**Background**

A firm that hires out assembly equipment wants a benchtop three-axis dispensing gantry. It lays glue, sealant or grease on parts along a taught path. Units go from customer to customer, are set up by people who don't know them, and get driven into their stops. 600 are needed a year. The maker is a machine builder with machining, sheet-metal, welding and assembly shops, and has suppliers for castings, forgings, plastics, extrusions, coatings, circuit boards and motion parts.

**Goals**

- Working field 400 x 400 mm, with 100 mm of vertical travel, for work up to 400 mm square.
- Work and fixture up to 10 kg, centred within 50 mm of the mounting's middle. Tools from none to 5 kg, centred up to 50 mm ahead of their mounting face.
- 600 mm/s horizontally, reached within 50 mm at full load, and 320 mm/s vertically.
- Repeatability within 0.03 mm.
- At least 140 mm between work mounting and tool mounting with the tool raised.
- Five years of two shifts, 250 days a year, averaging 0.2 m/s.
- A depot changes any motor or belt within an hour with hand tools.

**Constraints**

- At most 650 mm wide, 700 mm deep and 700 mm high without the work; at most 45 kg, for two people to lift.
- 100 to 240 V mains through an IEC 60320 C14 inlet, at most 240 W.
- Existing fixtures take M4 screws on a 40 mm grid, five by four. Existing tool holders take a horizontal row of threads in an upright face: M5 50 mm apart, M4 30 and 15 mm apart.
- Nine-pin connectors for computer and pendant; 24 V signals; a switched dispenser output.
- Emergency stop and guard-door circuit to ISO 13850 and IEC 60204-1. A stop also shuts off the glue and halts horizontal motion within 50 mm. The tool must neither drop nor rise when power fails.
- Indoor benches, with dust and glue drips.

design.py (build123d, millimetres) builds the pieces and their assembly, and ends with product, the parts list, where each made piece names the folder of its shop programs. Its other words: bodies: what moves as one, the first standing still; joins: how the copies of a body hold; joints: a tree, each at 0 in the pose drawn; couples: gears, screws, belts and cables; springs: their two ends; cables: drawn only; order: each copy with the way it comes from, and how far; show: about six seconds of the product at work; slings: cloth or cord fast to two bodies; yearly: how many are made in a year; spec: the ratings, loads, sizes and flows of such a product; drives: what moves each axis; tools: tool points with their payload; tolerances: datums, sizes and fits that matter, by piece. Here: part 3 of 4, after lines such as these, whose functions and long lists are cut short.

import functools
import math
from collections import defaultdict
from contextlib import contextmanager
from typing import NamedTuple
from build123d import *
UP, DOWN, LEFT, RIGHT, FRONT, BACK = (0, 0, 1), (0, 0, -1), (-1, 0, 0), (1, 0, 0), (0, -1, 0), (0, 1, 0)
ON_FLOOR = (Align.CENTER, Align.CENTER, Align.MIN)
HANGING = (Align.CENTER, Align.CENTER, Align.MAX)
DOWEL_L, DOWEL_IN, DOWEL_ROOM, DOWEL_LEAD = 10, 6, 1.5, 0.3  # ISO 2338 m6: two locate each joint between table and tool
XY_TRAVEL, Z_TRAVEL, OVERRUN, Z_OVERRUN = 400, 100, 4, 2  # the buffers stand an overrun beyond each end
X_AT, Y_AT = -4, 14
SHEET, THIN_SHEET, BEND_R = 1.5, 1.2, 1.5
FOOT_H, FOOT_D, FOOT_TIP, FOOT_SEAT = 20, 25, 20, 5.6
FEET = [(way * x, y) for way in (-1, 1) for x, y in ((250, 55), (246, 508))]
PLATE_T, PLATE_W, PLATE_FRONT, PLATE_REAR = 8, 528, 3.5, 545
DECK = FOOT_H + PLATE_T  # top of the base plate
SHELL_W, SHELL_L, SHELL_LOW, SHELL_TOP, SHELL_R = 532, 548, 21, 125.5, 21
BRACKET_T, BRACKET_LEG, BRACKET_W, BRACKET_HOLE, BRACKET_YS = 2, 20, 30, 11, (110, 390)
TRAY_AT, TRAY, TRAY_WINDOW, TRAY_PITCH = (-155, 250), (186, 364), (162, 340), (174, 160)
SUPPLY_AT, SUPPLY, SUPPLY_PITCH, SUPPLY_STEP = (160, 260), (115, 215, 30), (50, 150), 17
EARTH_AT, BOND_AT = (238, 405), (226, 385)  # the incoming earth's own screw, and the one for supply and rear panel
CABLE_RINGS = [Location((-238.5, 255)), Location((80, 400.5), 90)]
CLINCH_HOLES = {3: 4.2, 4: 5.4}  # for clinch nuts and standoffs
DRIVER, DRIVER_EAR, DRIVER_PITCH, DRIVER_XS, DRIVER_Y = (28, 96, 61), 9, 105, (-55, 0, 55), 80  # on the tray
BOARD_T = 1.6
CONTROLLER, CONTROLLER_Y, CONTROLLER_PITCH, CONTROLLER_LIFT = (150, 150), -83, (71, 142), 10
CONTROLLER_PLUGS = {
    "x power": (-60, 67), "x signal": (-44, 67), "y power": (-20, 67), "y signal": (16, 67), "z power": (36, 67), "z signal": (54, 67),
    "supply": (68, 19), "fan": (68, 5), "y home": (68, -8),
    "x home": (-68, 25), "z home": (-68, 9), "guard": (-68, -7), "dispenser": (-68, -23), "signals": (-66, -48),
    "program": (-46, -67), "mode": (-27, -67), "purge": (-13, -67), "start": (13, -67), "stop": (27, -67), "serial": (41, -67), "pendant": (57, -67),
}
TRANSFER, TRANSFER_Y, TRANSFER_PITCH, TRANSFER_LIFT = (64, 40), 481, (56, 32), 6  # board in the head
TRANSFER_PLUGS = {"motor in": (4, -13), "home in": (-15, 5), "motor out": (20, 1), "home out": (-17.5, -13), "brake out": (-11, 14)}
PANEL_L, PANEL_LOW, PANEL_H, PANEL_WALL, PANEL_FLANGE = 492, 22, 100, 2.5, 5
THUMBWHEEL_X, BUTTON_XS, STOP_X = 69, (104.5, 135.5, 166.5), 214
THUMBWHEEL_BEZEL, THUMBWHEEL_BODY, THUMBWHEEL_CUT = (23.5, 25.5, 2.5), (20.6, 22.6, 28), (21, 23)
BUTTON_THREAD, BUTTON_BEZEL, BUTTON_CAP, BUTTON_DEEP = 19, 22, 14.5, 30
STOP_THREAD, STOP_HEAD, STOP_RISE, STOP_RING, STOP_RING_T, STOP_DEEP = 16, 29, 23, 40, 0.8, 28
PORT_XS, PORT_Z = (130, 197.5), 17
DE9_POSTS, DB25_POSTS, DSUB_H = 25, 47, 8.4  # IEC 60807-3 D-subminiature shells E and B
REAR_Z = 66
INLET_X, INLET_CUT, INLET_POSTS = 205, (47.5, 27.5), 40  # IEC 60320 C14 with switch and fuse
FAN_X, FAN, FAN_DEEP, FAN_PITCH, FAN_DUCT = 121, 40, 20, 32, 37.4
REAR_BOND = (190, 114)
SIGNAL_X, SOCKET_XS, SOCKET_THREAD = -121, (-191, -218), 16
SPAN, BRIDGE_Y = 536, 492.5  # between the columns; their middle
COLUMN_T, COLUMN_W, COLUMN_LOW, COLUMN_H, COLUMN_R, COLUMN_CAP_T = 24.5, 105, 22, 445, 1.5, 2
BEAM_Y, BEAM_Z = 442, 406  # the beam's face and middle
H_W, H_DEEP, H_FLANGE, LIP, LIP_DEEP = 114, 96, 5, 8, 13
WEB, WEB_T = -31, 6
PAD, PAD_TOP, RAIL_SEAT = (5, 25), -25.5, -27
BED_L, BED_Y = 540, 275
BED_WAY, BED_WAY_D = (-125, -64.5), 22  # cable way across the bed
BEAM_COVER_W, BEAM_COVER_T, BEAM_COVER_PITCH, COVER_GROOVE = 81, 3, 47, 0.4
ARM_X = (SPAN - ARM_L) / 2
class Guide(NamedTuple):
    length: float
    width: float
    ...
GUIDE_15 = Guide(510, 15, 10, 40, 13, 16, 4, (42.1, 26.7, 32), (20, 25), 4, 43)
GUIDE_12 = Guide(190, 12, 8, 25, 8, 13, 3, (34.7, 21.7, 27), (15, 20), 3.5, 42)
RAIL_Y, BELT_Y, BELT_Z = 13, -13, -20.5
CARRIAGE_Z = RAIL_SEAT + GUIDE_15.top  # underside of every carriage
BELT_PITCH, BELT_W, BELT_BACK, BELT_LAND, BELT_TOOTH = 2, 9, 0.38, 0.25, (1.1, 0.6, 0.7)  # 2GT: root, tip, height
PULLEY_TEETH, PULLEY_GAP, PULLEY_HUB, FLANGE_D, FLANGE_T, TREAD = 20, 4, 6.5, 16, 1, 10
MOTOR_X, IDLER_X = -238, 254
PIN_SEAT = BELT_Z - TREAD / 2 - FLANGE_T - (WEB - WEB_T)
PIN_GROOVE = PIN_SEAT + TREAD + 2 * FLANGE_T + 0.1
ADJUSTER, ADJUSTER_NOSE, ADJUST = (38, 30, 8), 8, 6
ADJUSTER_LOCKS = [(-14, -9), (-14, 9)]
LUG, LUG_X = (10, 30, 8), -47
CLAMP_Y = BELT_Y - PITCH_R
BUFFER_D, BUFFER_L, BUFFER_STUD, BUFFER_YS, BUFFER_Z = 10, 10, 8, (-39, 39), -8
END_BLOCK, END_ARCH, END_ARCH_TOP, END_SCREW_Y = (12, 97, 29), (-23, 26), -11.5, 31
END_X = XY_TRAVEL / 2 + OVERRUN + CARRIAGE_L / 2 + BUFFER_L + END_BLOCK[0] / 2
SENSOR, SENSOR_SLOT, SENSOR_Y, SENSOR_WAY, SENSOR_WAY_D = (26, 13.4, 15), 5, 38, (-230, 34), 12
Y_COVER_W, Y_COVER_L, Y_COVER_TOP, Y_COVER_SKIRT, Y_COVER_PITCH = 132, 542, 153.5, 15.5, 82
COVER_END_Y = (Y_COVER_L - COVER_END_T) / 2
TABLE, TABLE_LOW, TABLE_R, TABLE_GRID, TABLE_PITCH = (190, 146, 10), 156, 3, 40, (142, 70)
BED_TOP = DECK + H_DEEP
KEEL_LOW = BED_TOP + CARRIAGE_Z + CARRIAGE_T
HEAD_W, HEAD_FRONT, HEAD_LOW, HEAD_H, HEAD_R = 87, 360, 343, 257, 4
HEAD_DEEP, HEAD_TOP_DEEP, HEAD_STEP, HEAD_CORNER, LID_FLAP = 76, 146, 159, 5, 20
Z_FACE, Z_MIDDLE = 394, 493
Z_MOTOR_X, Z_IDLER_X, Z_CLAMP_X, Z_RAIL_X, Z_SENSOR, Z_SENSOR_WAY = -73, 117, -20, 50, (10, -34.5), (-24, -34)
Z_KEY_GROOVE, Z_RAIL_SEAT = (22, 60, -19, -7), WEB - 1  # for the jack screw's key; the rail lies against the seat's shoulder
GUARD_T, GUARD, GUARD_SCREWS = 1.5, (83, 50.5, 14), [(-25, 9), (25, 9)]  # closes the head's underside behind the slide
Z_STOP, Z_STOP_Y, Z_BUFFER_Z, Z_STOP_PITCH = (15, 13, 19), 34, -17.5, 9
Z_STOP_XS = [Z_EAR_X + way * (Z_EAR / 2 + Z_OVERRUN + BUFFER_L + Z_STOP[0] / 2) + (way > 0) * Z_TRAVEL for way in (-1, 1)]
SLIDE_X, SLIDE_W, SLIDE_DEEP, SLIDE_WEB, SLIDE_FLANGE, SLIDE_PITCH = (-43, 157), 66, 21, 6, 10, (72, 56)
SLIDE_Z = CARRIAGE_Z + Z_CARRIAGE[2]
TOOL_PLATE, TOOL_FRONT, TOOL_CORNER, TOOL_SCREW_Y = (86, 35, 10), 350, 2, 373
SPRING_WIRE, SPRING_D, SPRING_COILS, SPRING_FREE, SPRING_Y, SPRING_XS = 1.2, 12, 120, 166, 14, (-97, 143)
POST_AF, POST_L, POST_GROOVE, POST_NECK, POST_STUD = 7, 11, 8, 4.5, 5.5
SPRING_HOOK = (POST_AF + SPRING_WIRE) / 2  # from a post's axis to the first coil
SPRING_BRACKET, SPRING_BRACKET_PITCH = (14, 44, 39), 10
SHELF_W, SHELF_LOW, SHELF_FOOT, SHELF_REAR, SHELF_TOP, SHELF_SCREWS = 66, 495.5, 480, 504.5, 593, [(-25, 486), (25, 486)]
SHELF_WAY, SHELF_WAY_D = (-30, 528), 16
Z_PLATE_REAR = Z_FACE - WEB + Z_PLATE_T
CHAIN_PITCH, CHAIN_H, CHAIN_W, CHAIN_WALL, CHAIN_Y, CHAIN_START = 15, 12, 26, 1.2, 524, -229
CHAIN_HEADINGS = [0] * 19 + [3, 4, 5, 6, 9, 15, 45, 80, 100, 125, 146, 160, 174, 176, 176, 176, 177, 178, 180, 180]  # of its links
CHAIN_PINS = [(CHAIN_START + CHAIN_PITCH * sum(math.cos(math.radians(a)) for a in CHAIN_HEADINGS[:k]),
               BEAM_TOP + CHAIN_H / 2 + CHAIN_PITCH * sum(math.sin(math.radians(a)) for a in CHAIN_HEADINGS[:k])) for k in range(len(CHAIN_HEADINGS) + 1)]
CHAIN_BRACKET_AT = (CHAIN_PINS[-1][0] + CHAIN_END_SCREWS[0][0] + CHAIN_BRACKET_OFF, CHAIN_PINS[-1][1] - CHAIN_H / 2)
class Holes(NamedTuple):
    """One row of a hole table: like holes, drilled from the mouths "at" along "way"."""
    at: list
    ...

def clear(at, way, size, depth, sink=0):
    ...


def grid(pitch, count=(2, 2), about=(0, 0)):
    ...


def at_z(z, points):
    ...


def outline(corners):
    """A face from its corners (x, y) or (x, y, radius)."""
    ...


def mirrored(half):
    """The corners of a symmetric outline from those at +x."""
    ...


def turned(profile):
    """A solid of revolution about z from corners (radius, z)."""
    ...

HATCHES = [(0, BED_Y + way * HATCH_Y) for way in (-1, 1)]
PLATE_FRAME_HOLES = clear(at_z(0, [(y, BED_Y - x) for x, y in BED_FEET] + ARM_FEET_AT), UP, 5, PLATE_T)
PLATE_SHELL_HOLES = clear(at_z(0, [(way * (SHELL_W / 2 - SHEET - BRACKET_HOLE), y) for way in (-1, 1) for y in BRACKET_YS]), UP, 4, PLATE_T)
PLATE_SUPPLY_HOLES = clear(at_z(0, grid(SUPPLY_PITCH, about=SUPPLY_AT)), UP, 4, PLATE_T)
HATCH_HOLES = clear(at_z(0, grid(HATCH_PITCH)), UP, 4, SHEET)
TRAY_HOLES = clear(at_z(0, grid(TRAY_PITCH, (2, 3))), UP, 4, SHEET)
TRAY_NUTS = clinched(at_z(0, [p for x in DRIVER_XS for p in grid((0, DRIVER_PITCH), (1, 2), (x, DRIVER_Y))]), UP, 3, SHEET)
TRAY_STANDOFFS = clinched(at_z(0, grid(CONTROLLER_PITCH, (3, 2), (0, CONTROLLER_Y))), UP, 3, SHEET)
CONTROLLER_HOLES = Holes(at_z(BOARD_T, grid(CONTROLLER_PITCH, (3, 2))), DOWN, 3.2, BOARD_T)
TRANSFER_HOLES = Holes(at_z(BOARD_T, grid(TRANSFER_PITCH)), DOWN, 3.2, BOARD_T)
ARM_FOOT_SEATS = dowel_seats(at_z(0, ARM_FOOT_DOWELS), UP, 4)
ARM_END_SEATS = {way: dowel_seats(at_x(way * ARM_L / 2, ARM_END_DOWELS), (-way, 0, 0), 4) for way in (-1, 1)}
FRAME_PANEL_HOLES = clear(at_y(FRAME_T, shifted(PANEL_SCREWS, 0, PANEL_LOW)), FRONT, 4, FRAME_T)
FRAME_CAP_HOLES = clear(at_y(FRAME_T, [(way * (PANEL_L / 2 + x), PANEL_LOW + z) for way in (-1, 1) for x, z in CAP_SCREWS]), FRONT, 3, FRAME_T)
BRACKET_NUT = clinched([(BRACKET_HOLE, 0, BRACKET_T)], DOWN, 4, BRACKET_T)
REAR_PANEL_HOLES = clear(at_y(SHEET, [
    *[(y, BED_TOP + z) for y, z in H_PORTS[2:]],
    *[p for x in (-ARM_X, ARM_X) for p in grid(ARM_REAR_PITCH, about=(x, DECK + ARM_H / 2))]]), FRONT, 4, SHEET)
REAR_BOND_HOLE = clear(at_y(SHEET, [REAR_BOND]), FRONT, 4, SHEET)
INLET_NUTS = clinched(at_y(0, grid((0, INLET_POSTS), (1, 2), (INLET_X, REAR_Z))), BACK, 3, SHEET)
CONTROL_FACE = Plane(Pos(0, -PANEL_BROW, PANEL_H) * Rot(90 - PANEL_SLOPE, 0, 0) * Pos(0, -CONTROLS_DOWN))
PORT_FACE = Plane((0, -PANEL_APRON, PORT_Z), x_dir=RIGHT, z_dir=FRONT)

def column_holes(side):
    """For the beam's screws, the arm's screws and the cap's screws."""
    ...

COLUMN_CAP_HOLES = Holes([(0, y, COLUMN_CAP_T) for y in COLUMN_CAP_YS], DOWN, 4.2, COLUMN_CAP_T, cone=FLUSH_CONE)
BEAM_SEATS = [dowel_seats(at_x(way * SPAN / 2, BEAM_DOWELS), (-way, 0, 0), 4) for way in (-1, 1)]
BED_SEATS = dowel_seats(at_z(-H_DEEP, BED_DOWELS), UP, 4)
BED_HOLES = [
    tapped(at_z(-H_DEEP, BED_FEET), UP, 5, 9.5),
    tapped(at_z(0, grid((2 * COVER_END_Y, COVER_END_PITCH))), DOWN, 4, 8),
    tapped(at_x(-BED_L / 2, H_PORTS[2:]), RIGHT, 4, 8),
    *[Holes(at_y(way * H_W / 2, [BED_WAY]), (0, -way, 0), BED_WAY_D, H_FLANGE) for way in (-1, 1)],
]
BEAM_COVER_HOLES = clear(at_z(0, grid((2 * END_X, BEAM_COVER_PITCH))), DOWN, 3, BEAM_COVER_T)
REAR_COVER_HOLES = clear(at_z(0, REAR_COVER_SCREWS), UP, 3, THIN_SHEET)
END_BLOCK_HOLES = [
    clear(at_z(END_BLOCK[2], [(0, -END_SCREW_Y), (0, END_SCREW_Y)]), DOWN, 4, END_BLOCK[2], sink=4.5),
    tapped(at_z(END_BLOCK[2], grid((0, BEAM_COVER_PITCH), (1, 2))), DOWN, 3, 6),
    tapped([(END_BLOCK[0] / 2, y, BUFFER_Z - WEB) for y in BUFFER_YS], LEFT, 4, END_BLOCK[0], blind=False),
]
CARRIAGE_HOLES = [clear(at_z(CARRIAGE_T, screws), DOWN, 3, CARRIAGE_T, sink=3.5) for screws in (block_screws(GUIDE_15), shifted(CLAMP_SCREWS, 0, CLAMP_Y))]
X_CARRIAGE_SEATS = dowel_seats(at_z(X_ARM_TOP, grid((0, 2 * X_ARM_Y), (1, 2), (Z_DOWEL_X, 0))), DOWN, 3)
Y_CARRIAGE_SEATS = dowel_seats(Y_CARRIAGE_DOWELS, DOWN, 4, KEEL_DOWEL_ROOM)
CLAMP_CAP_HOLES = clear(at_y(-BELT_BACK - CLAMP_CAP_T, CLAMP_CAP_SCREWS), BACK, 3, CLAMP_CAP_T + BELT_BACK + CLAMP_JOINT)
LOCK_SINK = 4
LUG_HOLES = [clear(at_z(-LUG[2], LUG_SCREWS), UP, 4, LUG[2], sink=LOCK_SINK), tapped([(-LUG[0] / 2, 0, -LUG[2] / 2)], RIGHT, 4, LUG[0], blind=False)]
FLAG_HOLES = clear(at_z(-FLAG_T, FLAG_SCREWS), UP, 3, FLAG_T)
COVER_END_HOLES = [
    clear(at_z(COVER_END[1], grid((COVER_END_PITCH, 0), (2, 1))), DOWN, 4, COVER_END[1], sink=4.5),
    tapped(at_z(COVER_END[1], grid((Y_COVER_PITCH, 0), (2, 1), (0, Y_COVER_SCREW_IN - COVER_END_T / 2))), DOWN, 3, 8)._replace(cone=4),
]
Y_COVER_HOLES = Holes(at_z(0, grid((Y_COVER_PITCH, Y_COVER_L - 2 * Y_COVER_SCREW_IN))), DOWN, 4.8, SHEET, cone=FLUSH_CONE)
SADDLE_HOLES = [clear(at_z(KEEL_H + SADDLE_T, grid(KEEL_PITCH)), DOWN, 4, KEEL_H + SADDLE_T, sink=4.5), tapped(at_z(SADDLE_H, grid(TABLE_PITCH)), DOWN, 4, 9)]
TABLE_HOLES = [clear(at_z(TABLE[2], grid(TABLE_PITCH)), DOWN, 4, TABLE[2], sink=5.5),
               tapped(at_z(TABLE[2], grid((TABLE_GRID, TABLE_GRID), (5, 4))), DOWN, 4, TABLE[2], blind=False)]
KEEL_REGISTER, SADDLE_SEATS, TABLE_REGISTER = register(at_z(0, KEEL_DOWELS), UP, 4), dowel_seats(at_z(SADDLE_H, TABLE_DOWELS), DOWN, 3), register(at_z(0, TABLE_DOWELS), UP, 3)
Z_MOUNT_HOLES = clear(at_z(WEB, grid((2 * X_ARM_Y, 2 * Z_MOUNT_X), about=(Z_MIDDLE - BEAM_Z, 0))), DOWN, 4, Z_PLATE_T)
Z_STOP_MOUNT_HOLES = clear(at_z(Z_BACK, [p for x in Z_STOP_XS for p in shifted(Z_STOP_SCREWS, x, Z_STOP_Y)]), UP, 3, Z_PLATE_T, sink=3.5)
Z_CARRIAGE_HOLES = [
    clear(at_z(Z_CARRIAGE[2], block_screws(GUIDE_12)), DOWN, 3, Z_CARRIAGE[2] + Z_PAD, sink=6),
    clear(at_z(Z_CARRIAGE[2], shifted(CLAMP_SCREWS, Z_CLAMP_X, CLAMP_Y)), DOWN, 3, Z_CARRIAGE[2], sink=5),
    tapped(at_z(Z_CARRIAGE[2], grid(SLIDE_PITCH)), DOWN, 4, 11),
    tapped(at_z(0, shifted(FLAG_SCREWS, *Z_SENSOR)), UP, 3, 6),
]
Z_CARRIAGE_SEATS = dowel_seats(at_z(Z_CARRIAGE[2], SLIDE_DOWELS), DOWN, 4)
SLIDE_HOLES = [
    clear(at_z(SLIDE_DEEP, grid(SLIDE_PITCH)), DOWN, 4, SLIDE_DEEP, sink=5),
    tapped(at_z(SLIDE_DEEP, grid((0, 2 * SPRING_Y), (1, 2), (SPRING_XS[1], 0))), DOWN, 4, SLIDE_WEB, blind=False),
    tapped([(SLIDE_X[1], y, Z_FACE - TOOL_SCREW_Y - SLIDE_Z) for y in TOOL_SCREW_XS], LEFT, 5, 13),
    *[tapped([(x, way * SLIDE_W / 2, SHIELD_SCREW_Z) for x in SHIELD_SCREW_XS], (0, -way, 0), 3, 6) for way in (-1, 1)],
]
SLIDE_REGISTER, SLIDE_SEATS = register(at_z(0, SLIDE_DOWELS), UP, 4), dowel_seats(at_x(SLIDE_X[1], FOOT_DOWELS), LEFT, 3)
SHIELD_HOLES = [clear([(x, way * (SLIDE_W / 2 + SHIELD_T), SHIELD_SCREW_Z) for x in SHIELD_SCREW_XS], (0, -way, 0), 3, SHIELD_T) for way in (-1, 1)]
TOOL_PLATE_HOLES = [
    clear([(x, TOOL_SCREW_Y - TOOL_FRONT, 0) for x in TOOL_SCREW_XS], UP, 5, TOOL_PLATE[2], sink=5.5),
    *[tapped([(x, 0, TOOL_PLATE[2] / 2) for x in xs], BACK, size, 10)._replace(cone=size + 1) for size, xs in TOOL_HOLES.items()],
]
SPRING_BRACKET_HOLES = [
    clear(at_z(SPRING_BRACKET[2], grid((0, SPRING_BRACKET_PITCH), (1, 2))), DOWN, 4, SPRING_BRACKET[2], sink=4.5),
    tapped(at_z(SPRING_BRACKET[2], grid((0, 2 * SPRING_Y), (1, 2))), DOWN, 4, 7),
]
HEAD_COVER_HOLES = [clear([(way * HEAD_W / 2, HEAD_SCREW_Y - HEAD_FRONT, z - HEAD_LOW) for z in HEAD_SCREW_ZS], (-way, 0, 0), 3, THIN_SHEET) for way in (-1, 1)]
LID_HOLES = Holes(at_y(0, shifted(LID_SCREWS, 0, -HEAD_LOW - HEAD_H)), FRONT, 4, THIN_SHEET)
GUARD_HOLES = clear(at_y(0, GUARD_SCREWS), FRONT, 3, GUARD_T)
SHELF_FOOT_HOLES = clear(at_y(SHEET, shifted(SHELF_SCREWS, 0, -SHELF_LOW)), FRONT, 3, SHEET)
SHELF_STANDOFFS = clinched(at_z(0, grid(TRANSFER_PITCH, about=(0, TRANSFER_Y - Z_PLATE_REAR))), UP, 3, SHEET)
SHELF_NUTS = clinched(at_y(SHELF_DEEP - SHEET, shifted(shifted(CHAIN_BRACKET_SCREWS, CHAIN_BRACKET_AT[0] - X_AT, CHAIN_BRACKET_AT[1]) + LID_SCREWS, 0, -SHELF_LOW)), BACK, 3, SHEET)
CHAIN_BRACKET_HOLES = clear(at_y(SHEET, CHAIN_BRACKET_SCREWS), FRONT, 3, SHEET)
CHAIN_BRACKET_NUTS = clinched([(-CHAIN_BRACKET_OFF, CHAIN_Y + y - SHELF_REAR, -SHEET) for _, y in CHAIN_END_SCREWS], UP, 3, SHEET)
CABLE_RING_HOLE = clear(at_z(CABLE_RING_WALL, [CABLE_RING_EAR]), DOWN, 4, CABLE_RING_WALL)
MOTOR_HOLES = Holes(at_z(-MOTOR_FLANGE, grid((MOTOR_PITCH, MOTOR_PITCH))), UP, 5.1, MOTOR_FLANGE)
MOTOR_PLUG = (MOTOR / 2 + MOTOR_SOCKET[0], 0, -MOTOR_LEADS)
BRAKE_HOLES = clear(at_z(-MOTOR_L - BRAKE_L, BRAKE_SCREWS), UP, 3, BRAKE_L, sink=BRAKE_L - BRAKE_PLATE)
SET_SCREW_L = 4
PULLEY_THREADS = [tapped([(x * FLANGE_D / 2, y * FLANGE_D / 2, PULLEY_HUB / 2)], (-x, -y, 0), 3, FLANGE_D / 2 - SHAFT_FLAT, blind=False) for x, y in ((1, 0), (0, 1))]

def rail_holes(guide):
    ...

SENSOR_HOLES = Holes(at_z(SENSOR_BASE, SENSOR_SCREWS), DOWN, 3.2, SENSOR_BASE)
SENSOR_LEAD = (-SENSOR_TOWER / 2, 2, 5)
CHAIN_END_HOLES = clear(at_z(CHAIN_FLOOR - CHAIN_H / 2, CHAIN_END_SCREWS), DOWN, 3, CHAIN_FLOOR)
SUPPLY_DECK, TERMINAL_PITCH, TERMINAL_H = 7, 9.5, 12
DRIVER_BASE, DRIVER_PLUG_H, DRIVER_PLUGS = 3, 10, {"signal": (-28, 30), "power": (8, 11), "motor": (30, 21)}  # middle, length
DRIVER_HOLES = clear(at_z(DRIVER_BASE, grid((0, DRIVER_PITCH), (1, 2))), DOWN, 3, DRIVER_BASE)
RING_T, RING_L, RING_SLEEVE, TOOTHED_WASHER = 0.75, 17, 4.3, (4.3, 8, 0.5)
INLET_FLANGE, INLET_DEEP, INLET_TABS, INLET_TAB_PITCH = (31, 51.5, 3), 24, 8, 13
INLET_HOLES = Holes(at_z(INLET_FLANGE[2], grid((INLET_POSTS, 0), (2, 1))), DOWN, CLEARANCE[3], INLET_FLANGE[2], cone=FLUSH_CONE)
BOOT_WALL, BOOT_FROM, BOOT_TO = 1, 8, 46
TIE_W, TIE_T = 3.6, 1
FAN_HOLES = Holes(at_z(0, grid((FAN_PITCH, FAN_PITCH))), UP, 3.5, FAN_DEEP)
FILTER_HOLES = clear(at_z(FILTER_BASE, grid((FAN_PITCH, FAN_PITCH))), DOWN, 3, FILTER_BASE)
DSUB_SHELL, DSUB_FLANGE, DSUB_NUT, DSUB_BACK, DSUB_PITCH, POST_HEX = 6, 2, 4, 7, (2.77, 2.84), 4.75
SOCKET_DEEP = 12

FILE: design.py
def make_socket(pins):
    r = SOCKET_THREAD / 2
    with BuildPart() as socket:
        add(turned([(0, 0), (r - 1.5, 0), (r - 1.5, 7), (r, 7), (r, 1.5), (r + 1.5, 1.5), (r + 1.5, 0), (r, 0), (r, -SOCKET_DEEP), (0, -SOCKET_DEEP)]))
        with PolarLocations(3.5, pins):
            Cylinder(0.9, 6, align=ON_FLOOR)
    return socket.part


def make_shorting_plug():  # GX16, four pins
    r = SOCKET_THREAD / 2
    with BuildPart() as plug:
        add(turned([(0, 13), (r + 1.5, 13, 1), (r + 1.5, 2), (r, 2), (r, 7), (r - 1.7, 7), (r - 1.7, 1), (0, 1)]))
        with PolarLocations(3.5, 4):
            Cylinder(0.9, 6.5, align=ON_FLOOR, mode=Mode.SUBTRACT)
    return plug.part


BEZEL_H, LAMP_RING, BUTTON_WELL, BUTTON_RIM = 1.8, 1.2, 3, (9, -1.5)
BUTTON_BORE = BUTTON_CAP / 2 + LAMP_RING


def make_button_body():
    r = BUTTON_THREAD / 2
    return turned([(0, -BUTTON_WELL), (BUTTON_RIM[0], -BUTTON_WELL), BUTTON_RIM, (BUTTON_BORE, BUTTON_RIM[1]), (BUTTON_BORE, BEZEL_H), (r + 0.2, BEZEL_H), (BUTTON_BEZEL / 2, 0.6),
                   (BUTTON_BEZEL / 2, 0), (r, 0), (r, -16), (r - 2, -16), (r - 2, -BUTTON_DEEP), (0, -BUTTON_DEEP)])


def make_button_cap(lit):
    r, rim = (BUTTON_CAP / 2, BUTTON_RIM[1] - 0.7) if lit else (BUTTON_BORE, BUTTON_RIM[1])
    return turned([(0, -BUTTON_WELL), (BUTTON_RIM[0], -BUTTON_WELL), (BUTTON_RIM[0], rim), (r - 0.05, rim), (r - 0.05, BEZEL_H), (0, BEZEL_H)])


def make_lamp_ring():
    low = BUTTON_RIM[1] - 0.7
    return turned([(BUTTON_CAP / 2, low), (BUTTON_RIM[0], low), BUTTON_RIM, (BUTTON_BORE, BUTTON_RIM[1]), (BUTTON_BORE, BEZEL_H), (BUTTON_CAP / 2, BEZEL_H)])


STOP_COLLAR = (20, 7)


def make_stop_body():
    with BuildPart() as body:
        add(turned([(0, STOP_COLLAR[1]), (STOP_COLLAR[0] / 2, STOP_COLLAR[1], 1), (STOP_COLLAR[0] / 2, 0), (STOP_THREAD / 2, 0), (STOP_THREAD / 2, -14), (0, -14)]))
        with Locations((0, 0, -14)):
            Box(11, 11, STOP_DEEP - 14, align=HANGING)
    return body.part


def make_stop_head():
    skirt = STOP_COLLAR[1] + 3
    return turned([(0, STOP_COLLAR[1]), (7, STOP_COLLAR[1]), (7, skirt), (STOP_HEAD / 2, skirt, 1), (STOP_HEAD / 2, STOP_RISE - 2.5, 5), (5, STOP_RISE, 20), (0, STOP_RISE)])


def make_thumbwheel():
    wide, high, deep = THUMBWHEEL_BODY
    with BuildPart() as switch:
        Box(*THUMBWHEEL_BEZEL, align=ON_FLOOR)
        with BuildSketch():
            RectangleRounded(wide, high, 2)
        extrude(amount=-deep)
        with BuildSketch(Plane.YZ):  # the catches behind the panel
            add(outline(mirrored([(high / 2 + 0.7, -PANEL_WALL), (high / 2 - 1, -PANEL_WALL - 8)])))
        extrude(amount=4, both=True)
        with Locations((0, 0, THUMBWHEEL_BEZEL[2])):
            with GridLocations(7.6, 0, 2, 1):  # a window and two keys for each digit
                Box(4.5, 6, 1.5, align=HANGING, mode=Mode.SUBTRACT)
            with GridLocations(7.6, 16, 2, 2):
                Box(5, 5, 2.5, align=ON_FLOOR)
            with GridLocations(7.6, 0, 3, 1):
                Box(0.5, THUMBWHEEL_BEZEL[1], 0.6, align=HANGING, mode=Mode.SUBTRACT)
    return switch.part


# ======== Where every copy stands, in the order of assembly
places, bodies, joins, benches = defaultdict(list), defaultdict(list, frame=[]), [], [[]]
FLIP = Rot(180, 0, 0)


def stand(piece, place, body):
    """Lists one more copy of a piece, and gives its name."""
    places[piece].append(place)
    bodies[body].append(f"{piece}-{len(places[piece])}")
    return bodies[body][-1]


def toward(place, way):
    return [round(v, 4) + 0 for v in Plane(place).from_local_coords(way) - place.position]


def fit(piece, spots, way=UP, travel=40, body="frame", **how):
    """Puts copies in; way is where they come from, in their own axes."""
    steps, names = defaultdict(list), []
    for place in spots if isinstance(spots, list) else [spots]:
        names.append(stand(piece, place, body))
        steps[tuple(toward(place, way))].append(names[-1])
    benches[-1] += [{"put": copies, "from": list(out), "travel": travel, **how} for out, copies in steps.items()]
    return names


def fit_unit(parts, place, way=UP, travel=40, body="frame", **how):
    """Puts in the parts of one bought unit; a part that moves is given as (piece, body)."""
    names = [stand(part, place, body) if isinstance(part, str) else stand(part[0], place, part[1]) for part in parts]
    benches[-1].append({"put": names, "from": toward(place, way), "travel": travel, **how})
    return names


def screw(piece, place, *rows, body="frame", travel=None):
    """Drives a screw into each hole of these rows of the piece at place."""
    return fit(piece, [place * seat for row in rows for seat in row.seats()], travel=travel or float(piece.split(",")[0].split("x")[-1]) + 6, body=body)


def join(how, base, copies):
    joins.extend([name, base, how] for name in copies)


def fit_dowels(piece, place, *rows, body="frame"):
    """Presses a dowel into each seat of these rows of the copy at place."""
    for row in rows:
        join("press", piece, fit(f"Dowel {row.d}x{DOWEL_L}", [place * mouth for mouth in row.mouths(DOWEL_IN)], travel=DOWEL_L, body=body))


@contextmanager
def subassembly(name, way, travel, then=None):
    """What is fitted inside is built on the bench first, then put in as one; "then" is a second move on its way out."""
    benches.append([])
    yield
    steps = benches.pop()
    benches[-1] += [{"group": name, "steps": steps}, {"put": ["@" + name], "from": list(way), "travel": travel}]
    if then:
        benches[-1][-1]["path"] = [[travel * v for v in way], list(then)]


class Drive(NamedTuple):
    name: str
    axis: Location
    fixed: str
    moving: str
    at: float  # the carriage
    dowels: Holes  # in the carriage
    guide: Guide = GUIDE_15
    rail: tuple = (0, RAIL_Y, RAIL_SEAT)
    motor: float = MOTOR_X
    idler: float = IDLER_X
    clamp: float = 0
    sensor: tuple = (-XY_TRAVEL / 2, SENSOR_Y)
    way: tuple = SENSOR_WAY
    socket: float = 0  # the way the motor's socket looks

    @property
    def carriage(self):
        return self.axis * Pos(self.at, 0, CARRIAGE_Z)

    def behind_web(self, x):
        return self.axis * Pos(x, BELT_Y, WEB - WEB_T)

    @property
    def motor_place(self):
        return self.behind_web(self.motor) * Rot(0, 0, self.socket)

    def point(self, x, y, z):
        return (self.axis * Pos(x, y, z)).position


Y_DRIVE = Drive("Y", Location(Plane((0, BED_Y, BED_TOP), x_dir=FRONT, z_dir=UP)), "frame", "table", Y_AT, Y_CARRIAGE_SEATS)

X_DRIVE = Drive("X", Location(Plane((0, BEAM_Y, BEAM_Z), x_dir=RIGHT, z_dir=FRONT)), "frame", "head", X_AT, X_CARRIAGE_SEATS)
Z_DRIVE = Drive("Z", Location(Plane((X_AT, Z_FACE, Z_MIDDLE), x_dir=DOWN, z_dir=FRONT)), "head", "slide", 0, Z_CARRIAGE_SEATS,
                GUIDE_12, (Z_RAIL_X, RAIL_Y, Z_RAIL_SEAT), Z_MOTOR_X, Z_IDLER_X, Z_CLAMP_X, Z_SENSOR, Z_SENSOR_WAY, 90)
DRIVES = [Y_DRIVE, X_DRIVE, Z_DRIVE]  # as they are built, and as their copies are numbered
MOTORS = {"Y": "Motor", "X": "Motor", "Z": "Z motor"}  # that of Z has a rear shaft for the brake
JACK_L = 25


def fit_drive(drive):
    """Guide, motor, idler, home switch, belt and clamp of one axis. The jack screw sets the belt to 65 N: that of Y through the
    front hatch, that of X behind the beam's rear cover, that of Z with its module drawn off the carriage's dowels."""
    axis, guide, fixed, moving = drive.axis, drive.guide, drive.fixed, drive.moving
    rotor, idler, behind = f"{drive.name} rotor", f"{drive.name} idler", toward(axis, DOWN)
    rail = axis * Pos(drive.rail)
    fit(f"Rail {guide.width}", rail, body=fixed)
    screw("Cap screw M3x12", rail, rail_holes(guide), body=fixed)
    for way in (-1, 1):
        fit(f"Guide block {guide.width}", rail * Pos(drive.at - drive.rail[0] + way * guide.apart / 2, 0), RIGHT, 0.8 * guide.length + 40, moving)

    motor = drive.motor_place
    pulley = motor * Pos(0, 0, PULLEY_GAP)
    with subassembly(f"{drive.name} motor", behind, 70):
        kind = MOTORS[drive.name]
        fit_unit([f"{kind} flange", f"{kind} stator", (f"{kind} rotor", rotor)], motor, body=fixed)
        if drive is Z_DRIVE:
            fit_unit(["Z brake", ("Z brake disc", rotor)], motor, DOWN, body=fixed)
            screw("Cap screw M3x8, thread lock", motor, BRAKE_HOLES, body=fixed, travel=25)
        fit("Pulley", pulley, body=rotor)
        fit("Set screw M3x4, thread lock", [pulley * mouth for row in PULLEY_THREADS for mouth in row.mouths(row.depth - SET_SCREW_L)], travel=10, body=rotor)
    screw("Cap screw M4x10", motor, MOTOR_HOLES, body=fixed, travel=70)

    adjuster, lug = drive.behind_web(drive.idler), drive.behind_web(drive.idler + LUG_X)
    with subassembly(f"{drive.name} adjuster", behind, 70):
        join("press", *fit("Adjuster", adjuster, body=fixed), fit("Idler pin", adjuster, body=fixed))
    screw("Cap screw M4x10", adjuster, clear(at_z(-ADJUSTER[2], ADJUSTER_LOCKS), UP, 4, ADJUSTER[2], sink=LOCK_SINK), body=fixed)
    with subassembly(f"{drive.name} lug", behind, 70):
        fit("Tension lug", lug, body=fixed)
        fit("Cap screw M4x25, thread lock", adjuster * Pos(ADJUSTER_NOSE - ADJUSTER[0] - JACK_L, 0, -LUG[2] / 2) * Rot(0, -90, 0), body=fixed)
    screw("Cap screw M4x10", lug, LUG_HOLES[0], body=fixed)
    fit_unit([("Idler", idler), "Idler inner race"], adjuster * Pos(0, 0, PIN_SEAT), body=fixed)
    fit("E-clip", adjuster * Pos(0, 0, PIN_GROOVE), LEFT, 10, fixed)

    sensor = axis * Pos(*drive.sensor, WEB)
    fit_unit(["Home switch", "Home switch lamp"], sensor, body=fixed)
    screw("Cap screw M3x8", sensor, SENSOR_HOLES, body=fixed)
    fit("Z plate grommet" if drive is Z_DRIVE else "Web grommet", axis * Pos(*drive.way, WEB), travel=15, body=fixed)

    clamp = axis * Pos(drive.at + drive.clamp, CLAMP_Y, BELT_Z)
    with subassembly(f"{drive.name} belt clamp", toward(axis, UP), 50):
        fit("Clamp base", clamp, body=moving)
        fit("Clamp cap", clamp, FRONT, body=moving)
        screw("Cap screw M3x12", clamp, CLAMP_CAP_HOLES, body=moving)
    fit("Z belt" if drive is Z_DRIVE else "Belt", axis * Pos(drive.motor, BELT_Y, BELT_Z - BELT_W / 2), body=fixed, in_place="threaded")

    with subassembly(f"{drive.name} carriage", toward(axis, UP), 50):
        fit_dowels(*fit(f"{drive.name} carriage", drive.carriage, body=moving), drive.carriage, drive.dowels, body=moving)
        flag = drive.carriage * (Pos(drive.sensor) if drive is Z_DRIVE else Pos(0, SENSOR_Y))
        fit("Home flag", flag, DOWN, body=moving)
        screw("Pan screw M3x6", flag, FLAG_HOLES, body=moving)


def fit_long_axis(drive, piece, *seats):
    """Bed or beam, with its dowels, drive, carriage and buffers."""
    fit_dowels(*fit(piece, drive.axis), drive.axis, *seats)
    fit_drive(drive)
    screw("Cap screw M3x8", drive.carriage, CARRIAGE_HOLES[0], body=drive.moving)
    screw("Cap screw M3x12", drive.carriage, CARRIAGE_HOLES[1], body=drive.moving)
    for way in (-1, 1):
        block = drive.axis * Pos(way * END_X, 0, WEB)
        with subassembly(f"{drive.name} end block {way}", toward(block, UP), 50):
            fit("End block", block)
            fit("Buffer", [block * Pos(-way * END_BLOCK[0] / 2, y, BUFFER_Z - WEB) * Rot(0, -way * 90, 0) for y in BUFFER_YS])
        screw("Cap screw M4x30", block, END_BLOCK_HOLES[0])


def clinch(sheet, place, row, body="frame"):
    size, = (size for size, hole in CLINCH_HOLES.items() if hole == row.d)
    join("press", sheet, fit(f"Clinch nut M{size}", [place * mouth for mouth in row.mouths()], travel=8, body=body))


def ring_places(at, *turns):
    return [at * Pos(0, 0, TOOTHED_WASHER[2] + k * RING_T) * Rot(0, 0, turn) for k, turn in enumerate(turns)]


def fit_earth(rings):
    """A toothed washer and the ring terminals on it; gives the place of what clamps them."""
    fit("Toothed lock washer", rings[0] * Pos(0, 0, -TOOTHED_WASHER[2]), travel=12)
    for ring in rings:
        fit("Earth ring terminal", ring, travel=12)
    return rings[-1] * Pos(0, 0, RING_T)


def fit_dsub(name, place, posts, wall, **how):
    """A D connector behind a wall whose face is at place, held by its two posts."""
    fit_unit([f"{name} shell", f"{name} insert"], place * Pos(0, 0, -wall), DOWN, **how)
    fit("Jack post" if wall == SHEET else "Short jack post", [place * Pos(p) for p in grid((posts, 0), (2, 1))], travel=15)


PLATE = Pos(0, 0, FOOT_H)
TRAY_PLACE = Pos(*TRAY_AT, FOOT_H - SHEET)
CONTROLLER_PLACE = TRAY_PLACE * Pos(0, CONTROLLER_Y, CONTROLLER_LIFT)
DRIVER_PLACES = {axis: TRAY_PLACE * Pos(x, DRIVER_Y, SHEET) for axis, x in zip("xyz", DRIVER_XS)}
EARTH_RINGS, BOND_RINGS = ring_places(Pos(*EARTH_AT, DECK), 90), ring_places(Pos(*BOND_AT, DECK), 180, 90)
REAR_RINGS = ring_places(Location(Plane((REAR_BOND[0], PLATE_REAR, REAR_BOND[1]), x_dir=RIGHT, z_dir=FRONT)), 0)
PANEL = Pos(0, 0, PANEL_LOW)
CONTROLS, PORTS = PANEL * Location(CONTROL_FACE), PANEL * Location(PORT_FACE)
REAR = Pos(0, PLATE_REAR, 0)
TRANSFER_PLACE = Pos(X_AT, TRANSFER_Y, SHELF_LOW + TRANSFER_LIFT)
SPRING_Z = SPRING_BRACKET[2] + WEB + POST_GROOVE
SHELL_LIFT = 115


def outside_rear(x):
    return Location(Plane((x, PLATE_REAR + SHEET, REAR_Z), x_dir=LEFT, z_dir=BACK))


def fit_base():
    fit("Base plate", PLATE)
    fit("Foot", [PLATE * Pos(p) for p in FEET], DOWN)
    fit("Pan screw M5x12", [PLATE * Pos(*p, -FOOT_SEAT) * FLIP for p in FEET])
    with subassembly("Y axis", UP, 60):
        fit_long_axis(Y_DRIVE, "Y bed", BED_SEATS)
        fit("Bed grommet", [Y_DRIVE.axis * mouth for row in BED_HOLES[3:] for mouth in row.mouths()], travel=15)
    for way in (-1, 1):
        with subassembly(f"cross arm {way}", UP, 110):
            arm = Pos(way * ARM_X, BRIDGE_Y, DECK)
            fit_dowels(*fit("Cross arm", arm), arm, ARM_FOOT_SEATS, ARM_END_SEATS[way])
    screw("Button screw M5x16", PLATE, PLATE_FRAME_HOLES)
    fit_unit(["Power supply", "Power supply terminals"], Pos(*SUPPLY_AT, DECK))
    screw("Pan screw M4x12", PLATE, PLATE_SUPPLY_HOLES)
    for rings in (EARTH_RINGS, BOND_RINGS):
        fit("Pan screw M4x8", fit_earth(rings))
    for ring in CABLE_RINGS:
        fit("Cable ring", Pos(0, 0, DECK) * ring)
        screw("Pan screw M4x8", Pos(0, 0, DECK) * ring, CABLE_RING_HOLE)
    with subassembly("control tray", DOWN, 100):
        tray, = fit("Control tray", TRAY_PLACE)
        clinch(tray, TRAY_PLACE, TRAY_NUTS)
        join("press", tray, fit("Standoff M3x10", [TRAY_PLACE * Pos(p) for p in TRAY_STANDOFFS.at], DOWN))
        fit("Controller board", CONTROLLER_PLACE)
        screw("Pan screw M3x6", CONTROLLER_PLACE, CONTROLLER_HOLES)
        for place in DRIVER_PLACES.values():
            fit_unit(["Stepper driver", "Stepper driver terminals"], place)
            screw("Pan screw M3x6", place, DRIVER_HOLES)
    screw("Pan screw M4x8", TRAY_PLACE, TRAY_HOLES)
    for at, turn in zip(HATCHES, (180, 0)):
        fit("Bottom panel", hatch := Pos(*at, FOOT_H - SHEET) * Rot(0, 0, turn), DOWN)
        screw("Pan screw M4x8", hatch, HATCH_HOLES)


def fit_controls():
    panel, = fit("Front panel", PANEL)
    join("snap", panel, fit("Program thumbwheel", CONTROLS * Pos(THUMBWHEEL_X, 0)))
    buttons = [["Mode button", "Mode button cap"], ["Push button", "Push button cap", "Purge lamp ring"], ["Push button", "Push button cap", "Start lamp ring"]]
    for x, parts in zip(BUTTON_XS, buttons):
        fit_unit(parts, CONTROLS * Pos(x, 0))
    fit("Panel nut M19", [CONTROLS * Pos(x, 0, -PANEL_WALL) for x in BUTTON_XS], DOWN, 60)
    fit("Stop legend ring", CONTROLS * Pos(STOP_X, 0))
    fit_unit(["Emergency stop button", "Emergency stop head"], CONTROLS * Pos(STOP_X, 0, STOP_RING_T))
    fit("Panel nut M16", CONTROLS * Pos(STOP_X, 0, -PANEL_WALL), DOWN, 60)
    for name, x in zip(("Serial port", "Pendant port"), PORT_XS):
        fit_dsub(name, PORTS * Pos(x, 0), DE9_POSTS, PANEL_WALL, path=[[0, 12, 0], [0, 0, 12], [0, 40, 0]])


def fit_shell():
    """The shell comes last but for saddle, Y cover and table, when all else is wired: it is slid in under the head, its leads are plugged in, and it is lowered."""
    with subassembly("shell", UP, SHELL_LIFT, then=(0, -SHELL_L - 20, 0)):
        shell, = fit("Shell", Pos(0, 0, SHELL_TOP))
        join("weld", shell, fit("Front frame", Location(), FRONT))
        for k, (way, y) in enumerate((way, y) for way in (-1, 1) for y in BRACKET_YS):
            with subassembly(f"shell bracket {k + 1}", DOWN, 40):
                bracket, = fit("Shell bracket", place := Pos(way * (SHELL_W / 2 - SHEET), y, DECK) * Rot(0, 0, 90 + 90 * way))
                clinch(bracket, place, BRACKET_NUT)
            join("weld", shell, [bracket])
        with subassembly("front panel", FRONT, 40):
            fit_controls()
        screw("Pan screw M4x8", Location(), FRAME_PANEL_HOLES)
        fit("Left end cap", PANEL * Pos(-PANEL_L / 2, 0), LEFT)
        fit("Right end cap", PANEL * Pos(PANEL_L / 2, 0), RIGHT)
        screw("Tapping screw 2.9x9.5", Location(), FRAME_CAP_HOLES)
    screw("Pan screw M4x12", PLATE, PLATE_SHELL_HOLES)


def fit_rear_panel():
    """Its mains, earth and signal leads are laid through the arms' windows and connected from above, while the base is still open."""
    with subassembly("rear panel", BACK, 50):
        clinch(*fit("Rear panel", REAR), REAR, INLET_NUTS)
        screw("Pan screw M4x8", REAR, REAR_BOND_HOLE)
        fit("Lock nut M4", fit_earth(REAR_RINGS), travel=12)
        housing, _ = fit_unit(["Mains inlet", "Mains switch rocker"], inlet := outside_rear(INLET_X) * Rot(0, 0, 90))
        screw("Countersunk screw M3x8", inlet, INLET_HOLES)
        boot, = fit("Inlet boot", inlet, DOWN)
        join("press", housing, [boot])
        join("clamp", boot, fit("Cable tie", inlet * Pos(0, 0, -BOOT_FROM - 2 * TIE_W), DOWN))
        fit_unit(["Fan", "Fan rotor"], fan := outside_rear(FAN_X) * Pos(0, 0, -SHEET - FAN_DEEP), DOWN)  # it blows in
        filter_frame, = fit("Fan filter frame", grille := outside_rear(FAN_X))
        screw("Pan screw M3x30", grille, FILTER_HOLES)
        fit("Lock nut M3", [fan * mouth for mouth in FAN_HOLES.mouths()], travel=15)
        join("press", filter_frame, fit("Fan filter cover", grille))
        fit_dsub("Signal port", outside_rear(SIGNAL_X), DB25_POSTS, SHEET)
        for name, x in zip(("Guard socket", "Dispenser socket"), SOCKET_XS):
            fit(name, outside_rear(x))
            fit("Panel nut M16", outside_rear(x) * Pos(0, 0, -SHEET), DOWN)
    screw("Pan screw M4x8", REAR, REAR_PANEL_HOLES)
    fit("Guard shorting plug", outside_rear(SOCKET_XS[0]))


def fit_table():
    saddle = Pos(0, BED_Y - Y_AT, KEEL_LOW)
    with subassembly("saddle", UP, 40):
        fit_dowels(*fit("Saddle", saddle, body="table"), saddle, SADDLE_SEATS, body="table")
    screw("Cap screw M4x16", saddle, SADDLE_HOLES[0], body="table")
    for way in (-1, 1):
        fit("Y cover end", end := Pos(0, BED_Y + way * COVER_END_Y, SHELL_TOP) * Rot(0, 0, 90 + 90 * way))
        screw("Cap screw M4x30", end, COVER_END_HOLES[0])
    fit("Y cover", cover := Pos(0, BED_Y, Y_COVER_TOP))
    screw("Countersunk screw M3x8", cover, Y_COVER_HOLES)
    fit("Table", table := Pos(0, BED_Y - Y_AT, TABLE_LOW), body="table")
    screw("Cap screw M4x12", table, TABLE_HOLES[0], body="table")


def fit_column(side, name):
    place, (beam_holes, arm_holes, _) = Pos(side * SPAN / 2, BRIDGE_Y, COLUMN_LOW), column_holes(side)
    fit("Column strip", place * Pos(min(side * SHEET, 0), 0), (side, 0, 0))
    column, = fit(name, place, (side, 0, 0))
    screw("Cap screw M6x25", place, arm_holes)
    if side < 0:  # the beam's dowels go into the left column, and the right column then goes over those of beam and arm
        with subassembly("X axis", RIGHT, 40):
            fit_long_axis(X_DRIVE, "X beam", *BEAM_SEATS)
    screw("Cap screw M5x25", place, beam_holes)
    join("press", column, fit("Hole plug", [place * mouth for mouth in beam_holes.mouths() + arm_holes.mouths()], travel=10))
    fit("Column cap", cap := place * Pos(side * COLUMN_T / 2, 0, COLUMN_H))
    screw("Countersunk screw M3x8", cap, COLUMN_CAP_HOLES)


def fit_bridge():
    fit_column(-1, "Left column")
    fit_column(1, "Right column")
    fit("Beam front cover", cover := X_DRIVE.axis * Pos(0, 0, WEB + END_BLOCK[2] + BEAM_COVER_T))
    screw("Pan screw M3x8", cover, BEAM_COVER_HOLES)
    fit("Beam rear cover", cover := X_DRIVE.axis * Pos(0, 0, -H_DEEP - THIN_SHEET), DOWN)
    screw("Pan screw M3x6", cover, REAR_COVER_HOLES)


def fit_z_axis():
    axis, carriage = Z_DRIVE.axis, Z_DRIVE.carriage
    fit("Z back plate", axis, body="head")
    fit_drive(Z_DRIVE)
    screw("Cap screw M3x25", carriage, *Z_CARRIAGE_HOLES[:2], body="slide")
    for way, x in zip((-1, 1), Z_STOP_XS):
        with subassembly(f"Z stop {way}", RIGHT, 30):
            fit("Z stop", stop := axis * Pos(x, Z_STOP_Y, WEB), body="head")
            fit("Buffer", stop * Pos(-way * Z_STOP[0] / 2, 0, Z_BUFFER_Z - WEB) * Rot(0, -way * 90, 0), body="head")
    screw("Cap screw M3x12", axis, Z_STOP_MOUNT_HOLES, body="head")
    fit("Spring bracket", bracket := axis * Pos(SPRING_XS[0], 0, WEB), body="head")
    screw("Cap screw M4x40", bracket, SPRING_BRACKET_HOLES[0], body="head")
    fit("Spring post", [bracket * Pos(p) * Rot(0, 0, 30) for p in SPRING_BRACKET_HOLES[1].at], body="head")
    fit("Z spring", [axis * Pos(SPRING_XS[0] + SPRING_HOOK, y, SPRING_Z) * Rot(0, 90, 0) for y in (-SPRING_Y, SPRING_Y)], LEFT, body="head")
    with subassembly("Z slide", FRONT, 60):
        slide = axis * Pos(0, 0, SLIDE_Z)
        fit_dowels(*fit("Z slide", slide, body="slide"), slide, SLIDE_SEATS, body="slide")
        fit("Spring post", [slide * Pos(SPRING_XS[1], y, SLIDE_DEEP - SLIDE_WEB) * FLIP * Rot(0, 0, 30) for y in (-SPRING_Y, SPRING_Y)], body="slide")
        fit("Slide shield", slide, body="slide")
        screw("Pan screw M3x6", slide, *SHIELD_HOLES, body="slide")
    screw("Cap screw M4x25", slide, SLIDE_HOLES[0], body="slide")
    fit("Head guard", guard := Pos(X_AT, Z_PLATE_REAR + GUARD_T, HEAD_LOW), DOWN, body="head")
    screw("Pan screw M3x6", guard, GUARD_HOLES, body="head")
    with subassembly("head rear cover", BACK, 80):
        cover, = fit("Head rear cover", shelf := Pos(X_AT, Z_PLATE_REAR, SHELF_LOW), body="head")
        join("press", cover, fit("Standoff M3x6", [shelf * Pos(p) for p in SHELF_STANDOFFS.at], DOWN, body="head"))
        clinch(cover, shelf, SHELF_NUTS, "head")
        fit("Transfer board", TRANSFER_PLACE, FRONT, 80, "head")
        screw("Pan screw M3x6", TRANSFER_PLACE, TRANSFER_HOLES, body="head")
        fit("Head grommet", Location(Plane((X_AT + SHELF_WAY[0], SHELF_REAR, SHELF_WAY[1]), z_dir=BACK)), travel=15, body="head")
    screw("Pan screw M3x6", shelf, SHELF_FOOT_HOLES, body="head")


def fit_head():
    with subassembly("Z axis", FRONT, 130):
        fit_z_axis()
    screw("Cap screw M4x20", Z_DRIVE.axis, Z_MOUNT_HOLES, body="head")
    bracket = Pos(CHAIN_BRACKET_AT[0], SHELF_REAR, CHAIN_BRACKET_AT[1])
    with subassembly("chain bracket", BACK, 40):
        clinch(*fit("Chain bracket", bracket, body="head"), bracket, CHAIN_BRACKET_NUTS, "head")
    screw("Pan screw M3x6", bracket, CHAIN_BRACKET_HOLES, body="head")
    ends = [Pos(x, CHAIN_Y, z) for x, z in (CHAIN_PINS[0], CHAIN_PINS[-1])]
    names = [stand("Drag chain", Pos(0, CHAIN_Y, 0), "frame"), stand("Drag chain end", ends[0], "frame"), stand("Drag chain end", ends[1], "head")]
    benches[-1].append({"put": names, "from": list(BACK), "travel": 50})
    for name, end, body in zip(names[1:], ends, ("frame", "head")):
        screw("Pan screw M3x6", end, CHAIN_END_HOLES, body=body)
        join("tie", name, fit("Chain tie", end, body=body, path=[[4.4, 0, 0], [0, 0, 20]]))
    with subassembly("head cover", UP, HEAD_H + 10):
        cover = Pos(X_AT, HEAD_FRONT, HEAD_LOW)
        front, = fit("Head cover", cover, body="head")
        join("weld", front, fit("Head cheek", cover * Pos(-HEAD_W / 2, 0), LEFT, body="head"))
        join("weld", front, fit("Head lid", lid := cover * Pos(0, HEAD_TOP_DEEP, HEAD_H), body="head"))
    screw("Pan screw M3x6, thread lock", lid, LID_HOLES, body="head")
    screw("Pan screw M3x6, thread lock", cover, *[row._replace(at=row.at[:1]) for row in HEAD_COVER_HOLES], body="head")
    screw("Black pan screw M3x6, thread lock", cover, *[row._replace(at=row.at[1:]) for row in HEAD_COVER_HOLES], body="head")
    fit("Tool plate", tool := Pos(X_AT, TOOL_FRONT, TOOL_LOW), DOWN, body="slide")
    screw("Cap screw M5x16", tool, TOOL_PLATE_HOLES[0], body="slide")


TOOL_LOW = Z_MIDDLE - SLIDE_X[1] - TOOL_PLATE[2]
for stage in (fit_base, fit_rear_panel, fit_bridge, fit_head, fit_shell, fit_table):
    stage()


def copies(name, piece):
    return [place * piece for place in places[name]]


# ======== Harness
BEND_IN_DIAMETERS, PLUG_H = 3.4, 7
MOTOR_CABLE, SIGNAL_CABLE, HEAD_CABLE, POWER_CABLE, MAINS_WIRE = 4.5, 3, 3.5, 4, 2.4
LOOP_TOP, PANEL_LOOP_Y = 112, 25  # the slack that lets the shell be lifted, and the rear panel be drawn back, with their leads on

def run(d, corners, body="frame"):
    """Points and directions along straight runs, with a bend at each corner."""
    corners, r = [Vector(p) for p in corners], BEND_IN_DIAMETERS * d
    ways = [(b - a).normalized() for a, b in zip(corners, corners[1:])]
    marks = [(corners[0], ways[0])]
    for corner, before, after in zip(corners[1:], ways, ways[1:]):
        half = math.radians(before.get_angle(after)) / 2
        marks += [(corner - before * (r * math.tan(half)), before),
                  (corner + (after - before).normalized() * (r / math.cos(half) - r), (before + after).normalized()),
                  (corner + after * (r * math.tan(half)), after)]
    marks.append((corners[-1], ways[-1]))
    return [[body, [round(v, 2) for v in p], [round(v, 3) for v in way]] for p, way in marks]


def cable(d, corners, finish="grey plastic", body="frame"):
    return {"d": d, "finish": finish, "through": run(d, corners, body)}


def above(p, z):
    return [(p.X, p.Y, z), p]


def controller_plug(name, z, aside=0):
    return above((CONTROLLER_PLACE * Pos(*CONTROLLER_PLUGS[name], BOARD_T + PLUG_H) * Pos(aside, 0)).position, z)


def transfer_plug(name):
    return (TRANSFER_PLACE * Pos(*TRANSFER_PLUGS[name], BOARD_T + PLUG_H)).position


def driver_plug(axis, name, z):
    return above((DRIVER_PLACES[axis] * Pos(0, DRIVER_PLUGS[name][0], DRIVER[2] + DRIVER_PLUG_H)).position, z)


def supply_terminal(k):
    return Vector(SUPPLY_AT[0] + (4 - k) * TERMINAL_PITCH, SUPPLY_AT[1] + SUPPLY[1] / 2 - 1.5, DECK + SUPPLY_DECK + TERMINAL_H - 4)


def motor_plug(drive, out):
    return [(drive.motor_place * Pos(MOTOR_PLUG) * Pos(x, 0)).position for x in (out, 0)]


def through_web(drive, behind):
    """From the home switch through its hole in the web."""
    x, y, z = Vector(SENSOR_LEAD) + Vector(*drive.sensor, WEB)
    return [drive.point(x, y, z), drive.point(*drive.way, z), drive.point(*drive.way, WEB - behind)]


def up_the_column(x_in, lane, x, y, z):
    """Through the left arm at the height of its lane, and up the column's channel."""
    return [(x_in, BRIDGE_Y - 62, lane), (x_in, y, lane), (x, y, lane), (x, y, z)]


def through_the_chain(d, to_beam, y, to_board):
    """A lead of the Z axis: up through the beam's top, along the chain and into the head."""
    (x0, z0), (x1, z1) = CHAIN_PINS[0], CHAIN_PINS[-1]
    along = [["head" if k > CHAIN_CREST else "frame", [round(x, 2), y, round(z, 2)], [round(math.cos(math.radians(a + b) / 2), 3), 0, round(math.sin(math.radians(a + b) / 2), 3)]]
             for k, ((x, z), a, b) in enumerate(zip(CHAIN_PINS[1:], CHAIN_HEADINGS, CHAIN_HEADINGS[1:])) if k > 16]
    return {"d": d, "finish": "black rubber", "through": run(d, [*to_beam, (x0 - 21, y, z0), (x0, y, z0)]) + along + run(d, [(x1, y, z1), *to_board], "head")}


def from_panel(lead, plug, aside=0):
    """Along the hollow of the front panel, back through the frame's left window, and in a loop to its plug."""
    _, y, z = lead[-1]
    down = controller_plug(plug, LOOP_TOP, aside)
    x = down[1].X
    return cable(SIGNAL_CABLE, [*lead, (x, y, z), (x, PANEL_LOOP_Y, z), (x, PANEL_LOOP_Y, LOOP_TOP), *down])


X_HOME_LANE, MOTOR_LANE, Z_HOME_LANE, CHAIN_CREST = 61, 56, 51, 26
WAY_Y, WAY_Z = BED_Y - BED_WAY[0], BED_TOP + BED_WAY[1]
GROMMET_X, GROMMET_Z = X_AT + SHELF_WAY[0], SHELF_WAY[1]
INLET_TABS_AT = [(outside_rear(INLET_X) * Pos(x, 0, -INLET_DEEP - INLET_TABS)).position for x in (INLET_TAB_PITCH, 0, -INLET_TAB_PITCH)]
RING_ENDS = [(place * Pos(RING_L, 0, RING_SLEEVE / 2)).position for place in EARTH_RINGS + BOND_RINGS + REAR_RINGS]
CONTROL_BACKS = [(CONTROLS * Pos(x, 0, -deep)).position for x, deep in [(THUMBWHEEL_X, THUMBWHEEL_BODY[2]), *[(x, BUTTON_DEEP) for x in BUTTON_XS], (STOP_X, STOP_DEEP - STOP_RING_T)]]
PORT_BACKS = [(PORTS * Pos(x, 0, -PANEL_WALL - DSUB_BACK)).position for x in PORT_XS]

mains_wires = [
    *[cable(MAINS_WIRE, [tab, (tab.X, 425, tab.Z), (tab.X, 425, LOOP_TOP), (end.X, 385, LOOP_TOP), (end.X, 385, end.Z), end], colour)
      for tab, end, colour in zip(INLET_TABS_AT, (supply_terminal(1), supply_terminal(0)), ("blue plastic", "brown plastic"))],
    cable(MAINS_WIRE, [INLET_TABS_AT[2], (INLET_TABS_AT[2].X, 400, REAR_Z), (INLET_TABS_AT[2].X, 400, 100), (EARTH_AT[0], 400, 100), (EARTH_AT[0], 434, 100),
                       (EARTH_AT[0], 434, RING_ENDS[0].Z), RING_ENDS[0]], "green plastic"),
    cable(MAINS_WIRE, [supply_terminal(2), supply_terminal(2) + (0, BOND_AT[1] - supply_terminal(2).Y, 0), RING_ENDS[1] - (12, 0, 0), RING_ENDS[1]], "green plastic"),
    cable(MAINS_WIRE, [RING_ENDS[2], (BOND_AT[0], 418, RING_ENDS[2].Z), (BOND_AT[0], 418, 75), (BOND_AT[0], 375, 75), (BOND_AT[0], 375, REAR_BOND[1]),
                       (BOND_AT[0], RING_ENDS[3].Y, REAR_BOND[1]), RING_ENDS[3]], "green plastic"),
]
base_cables = [
    cable(5, [supply_terminal(6), supply_terminal(6) + (0, 31, 0), (100, WAY_Y - 3, WAY_Z - 3), (-77, WAY_Y - 3, WAY_Z - 3), (-77, 215, WAY_Z - 3), *controller_plug("supply", WAY_Z - 3)], "red plastic"),
    cable(SIGNAL_CABLE, [(FAN_X + 19, PLATE_REAR - FAN_DEEP, REAR_Z), (FAN_X + 19, 425, REAR_Z), (FAN_X + 19, 425, LOOP_TOP), (FAN_X, WAY_Y + 4, LOOP_TOP),
                         (FAN_X, WAY_Y + 4, WAY_Z + 3), (-71, WAY_Y + 4, WAY_Z + 3), (-71, 195, WAY_Z + 3), *controller_plug("fan", WAY_Z + 3)], "black rubber"),
    *[cable(d, [*controller_plug(f"{axis} {kind}", z)[::-1], *driver_plug(axis, kind, z)], finish)
      for axis in "xyz" for kind, d, z, finish in (("power", POWER_CABLE, 112, "red plastic"), ("signal", SIGNAL_CABLE, 104, "grey plastic"))],
    cable(MOTOR_CABLE, [*driver_plug("y", "motor", 110)[::-1], (-155, 400, 110), (-110, WAY_Y + 4, WAY_Z - 4), (BELT_Y, WAY_Y + 4, WAY_Z - 4), *motor_plug(Y_DRIVE, 30)], "black rubber"),
    cable(SIGNAL_CABLE, [*through_web(Y_DRIVE, 28), (SENSOR_WAY[1], WAY_Y - 1, WAY_Z + 6.2), (-68, WAY_Y - 1, WAY_Z + 6.2), (-66, 180, WAY_Z + 8), *controller_plug("y home", WAY_Z + 8)]),
    *[from_panel(above(CONTROL_BACKS[0] + (way * 4, 0, 0), z)[::-1], "program", way * 6) for way, z in ((-1, 70.5), (1, 67.2))],
    *[from_panel(above(start, 64 - 3.1 * k)[::-1], plug) for k, (start, plug) in enumerate(zip(CONTROL_BACKS[1:], ("mode", "purge", "start", "stop")))],
    *[from_panel([start, (start.X, y, start.Z), (start.X - 25, y, z)], plug) for start, plug, y, z in zip(PORT_BACKS, ("serial", "pendant"), (-15.5, -11.5), (51.5, 48.4))],
    *[cable(d, [(x, PLATE_REAR + SHEET - deep, REAR_Z), (x, 425, REAR_Z), (lane, 392, REAR_Z + rise), (lane, 215, REAR_Z + rise), *controller_plug(plug, REAR_Z + rise)])
      for d, x, deep, lane, rise, plug in ((POWER_CABLE, SOCKET_XS[0], SOCKET_DEEP, -234, 6, "guard"), (POWER_CABLE, SOCKET_XS[1], SOCKET_DEEP, -240, 11, "dispenser"),
                                           (6, SIGNAL_X, SHEET + DSUB_BACK, -247, 18, "signals"))],
]
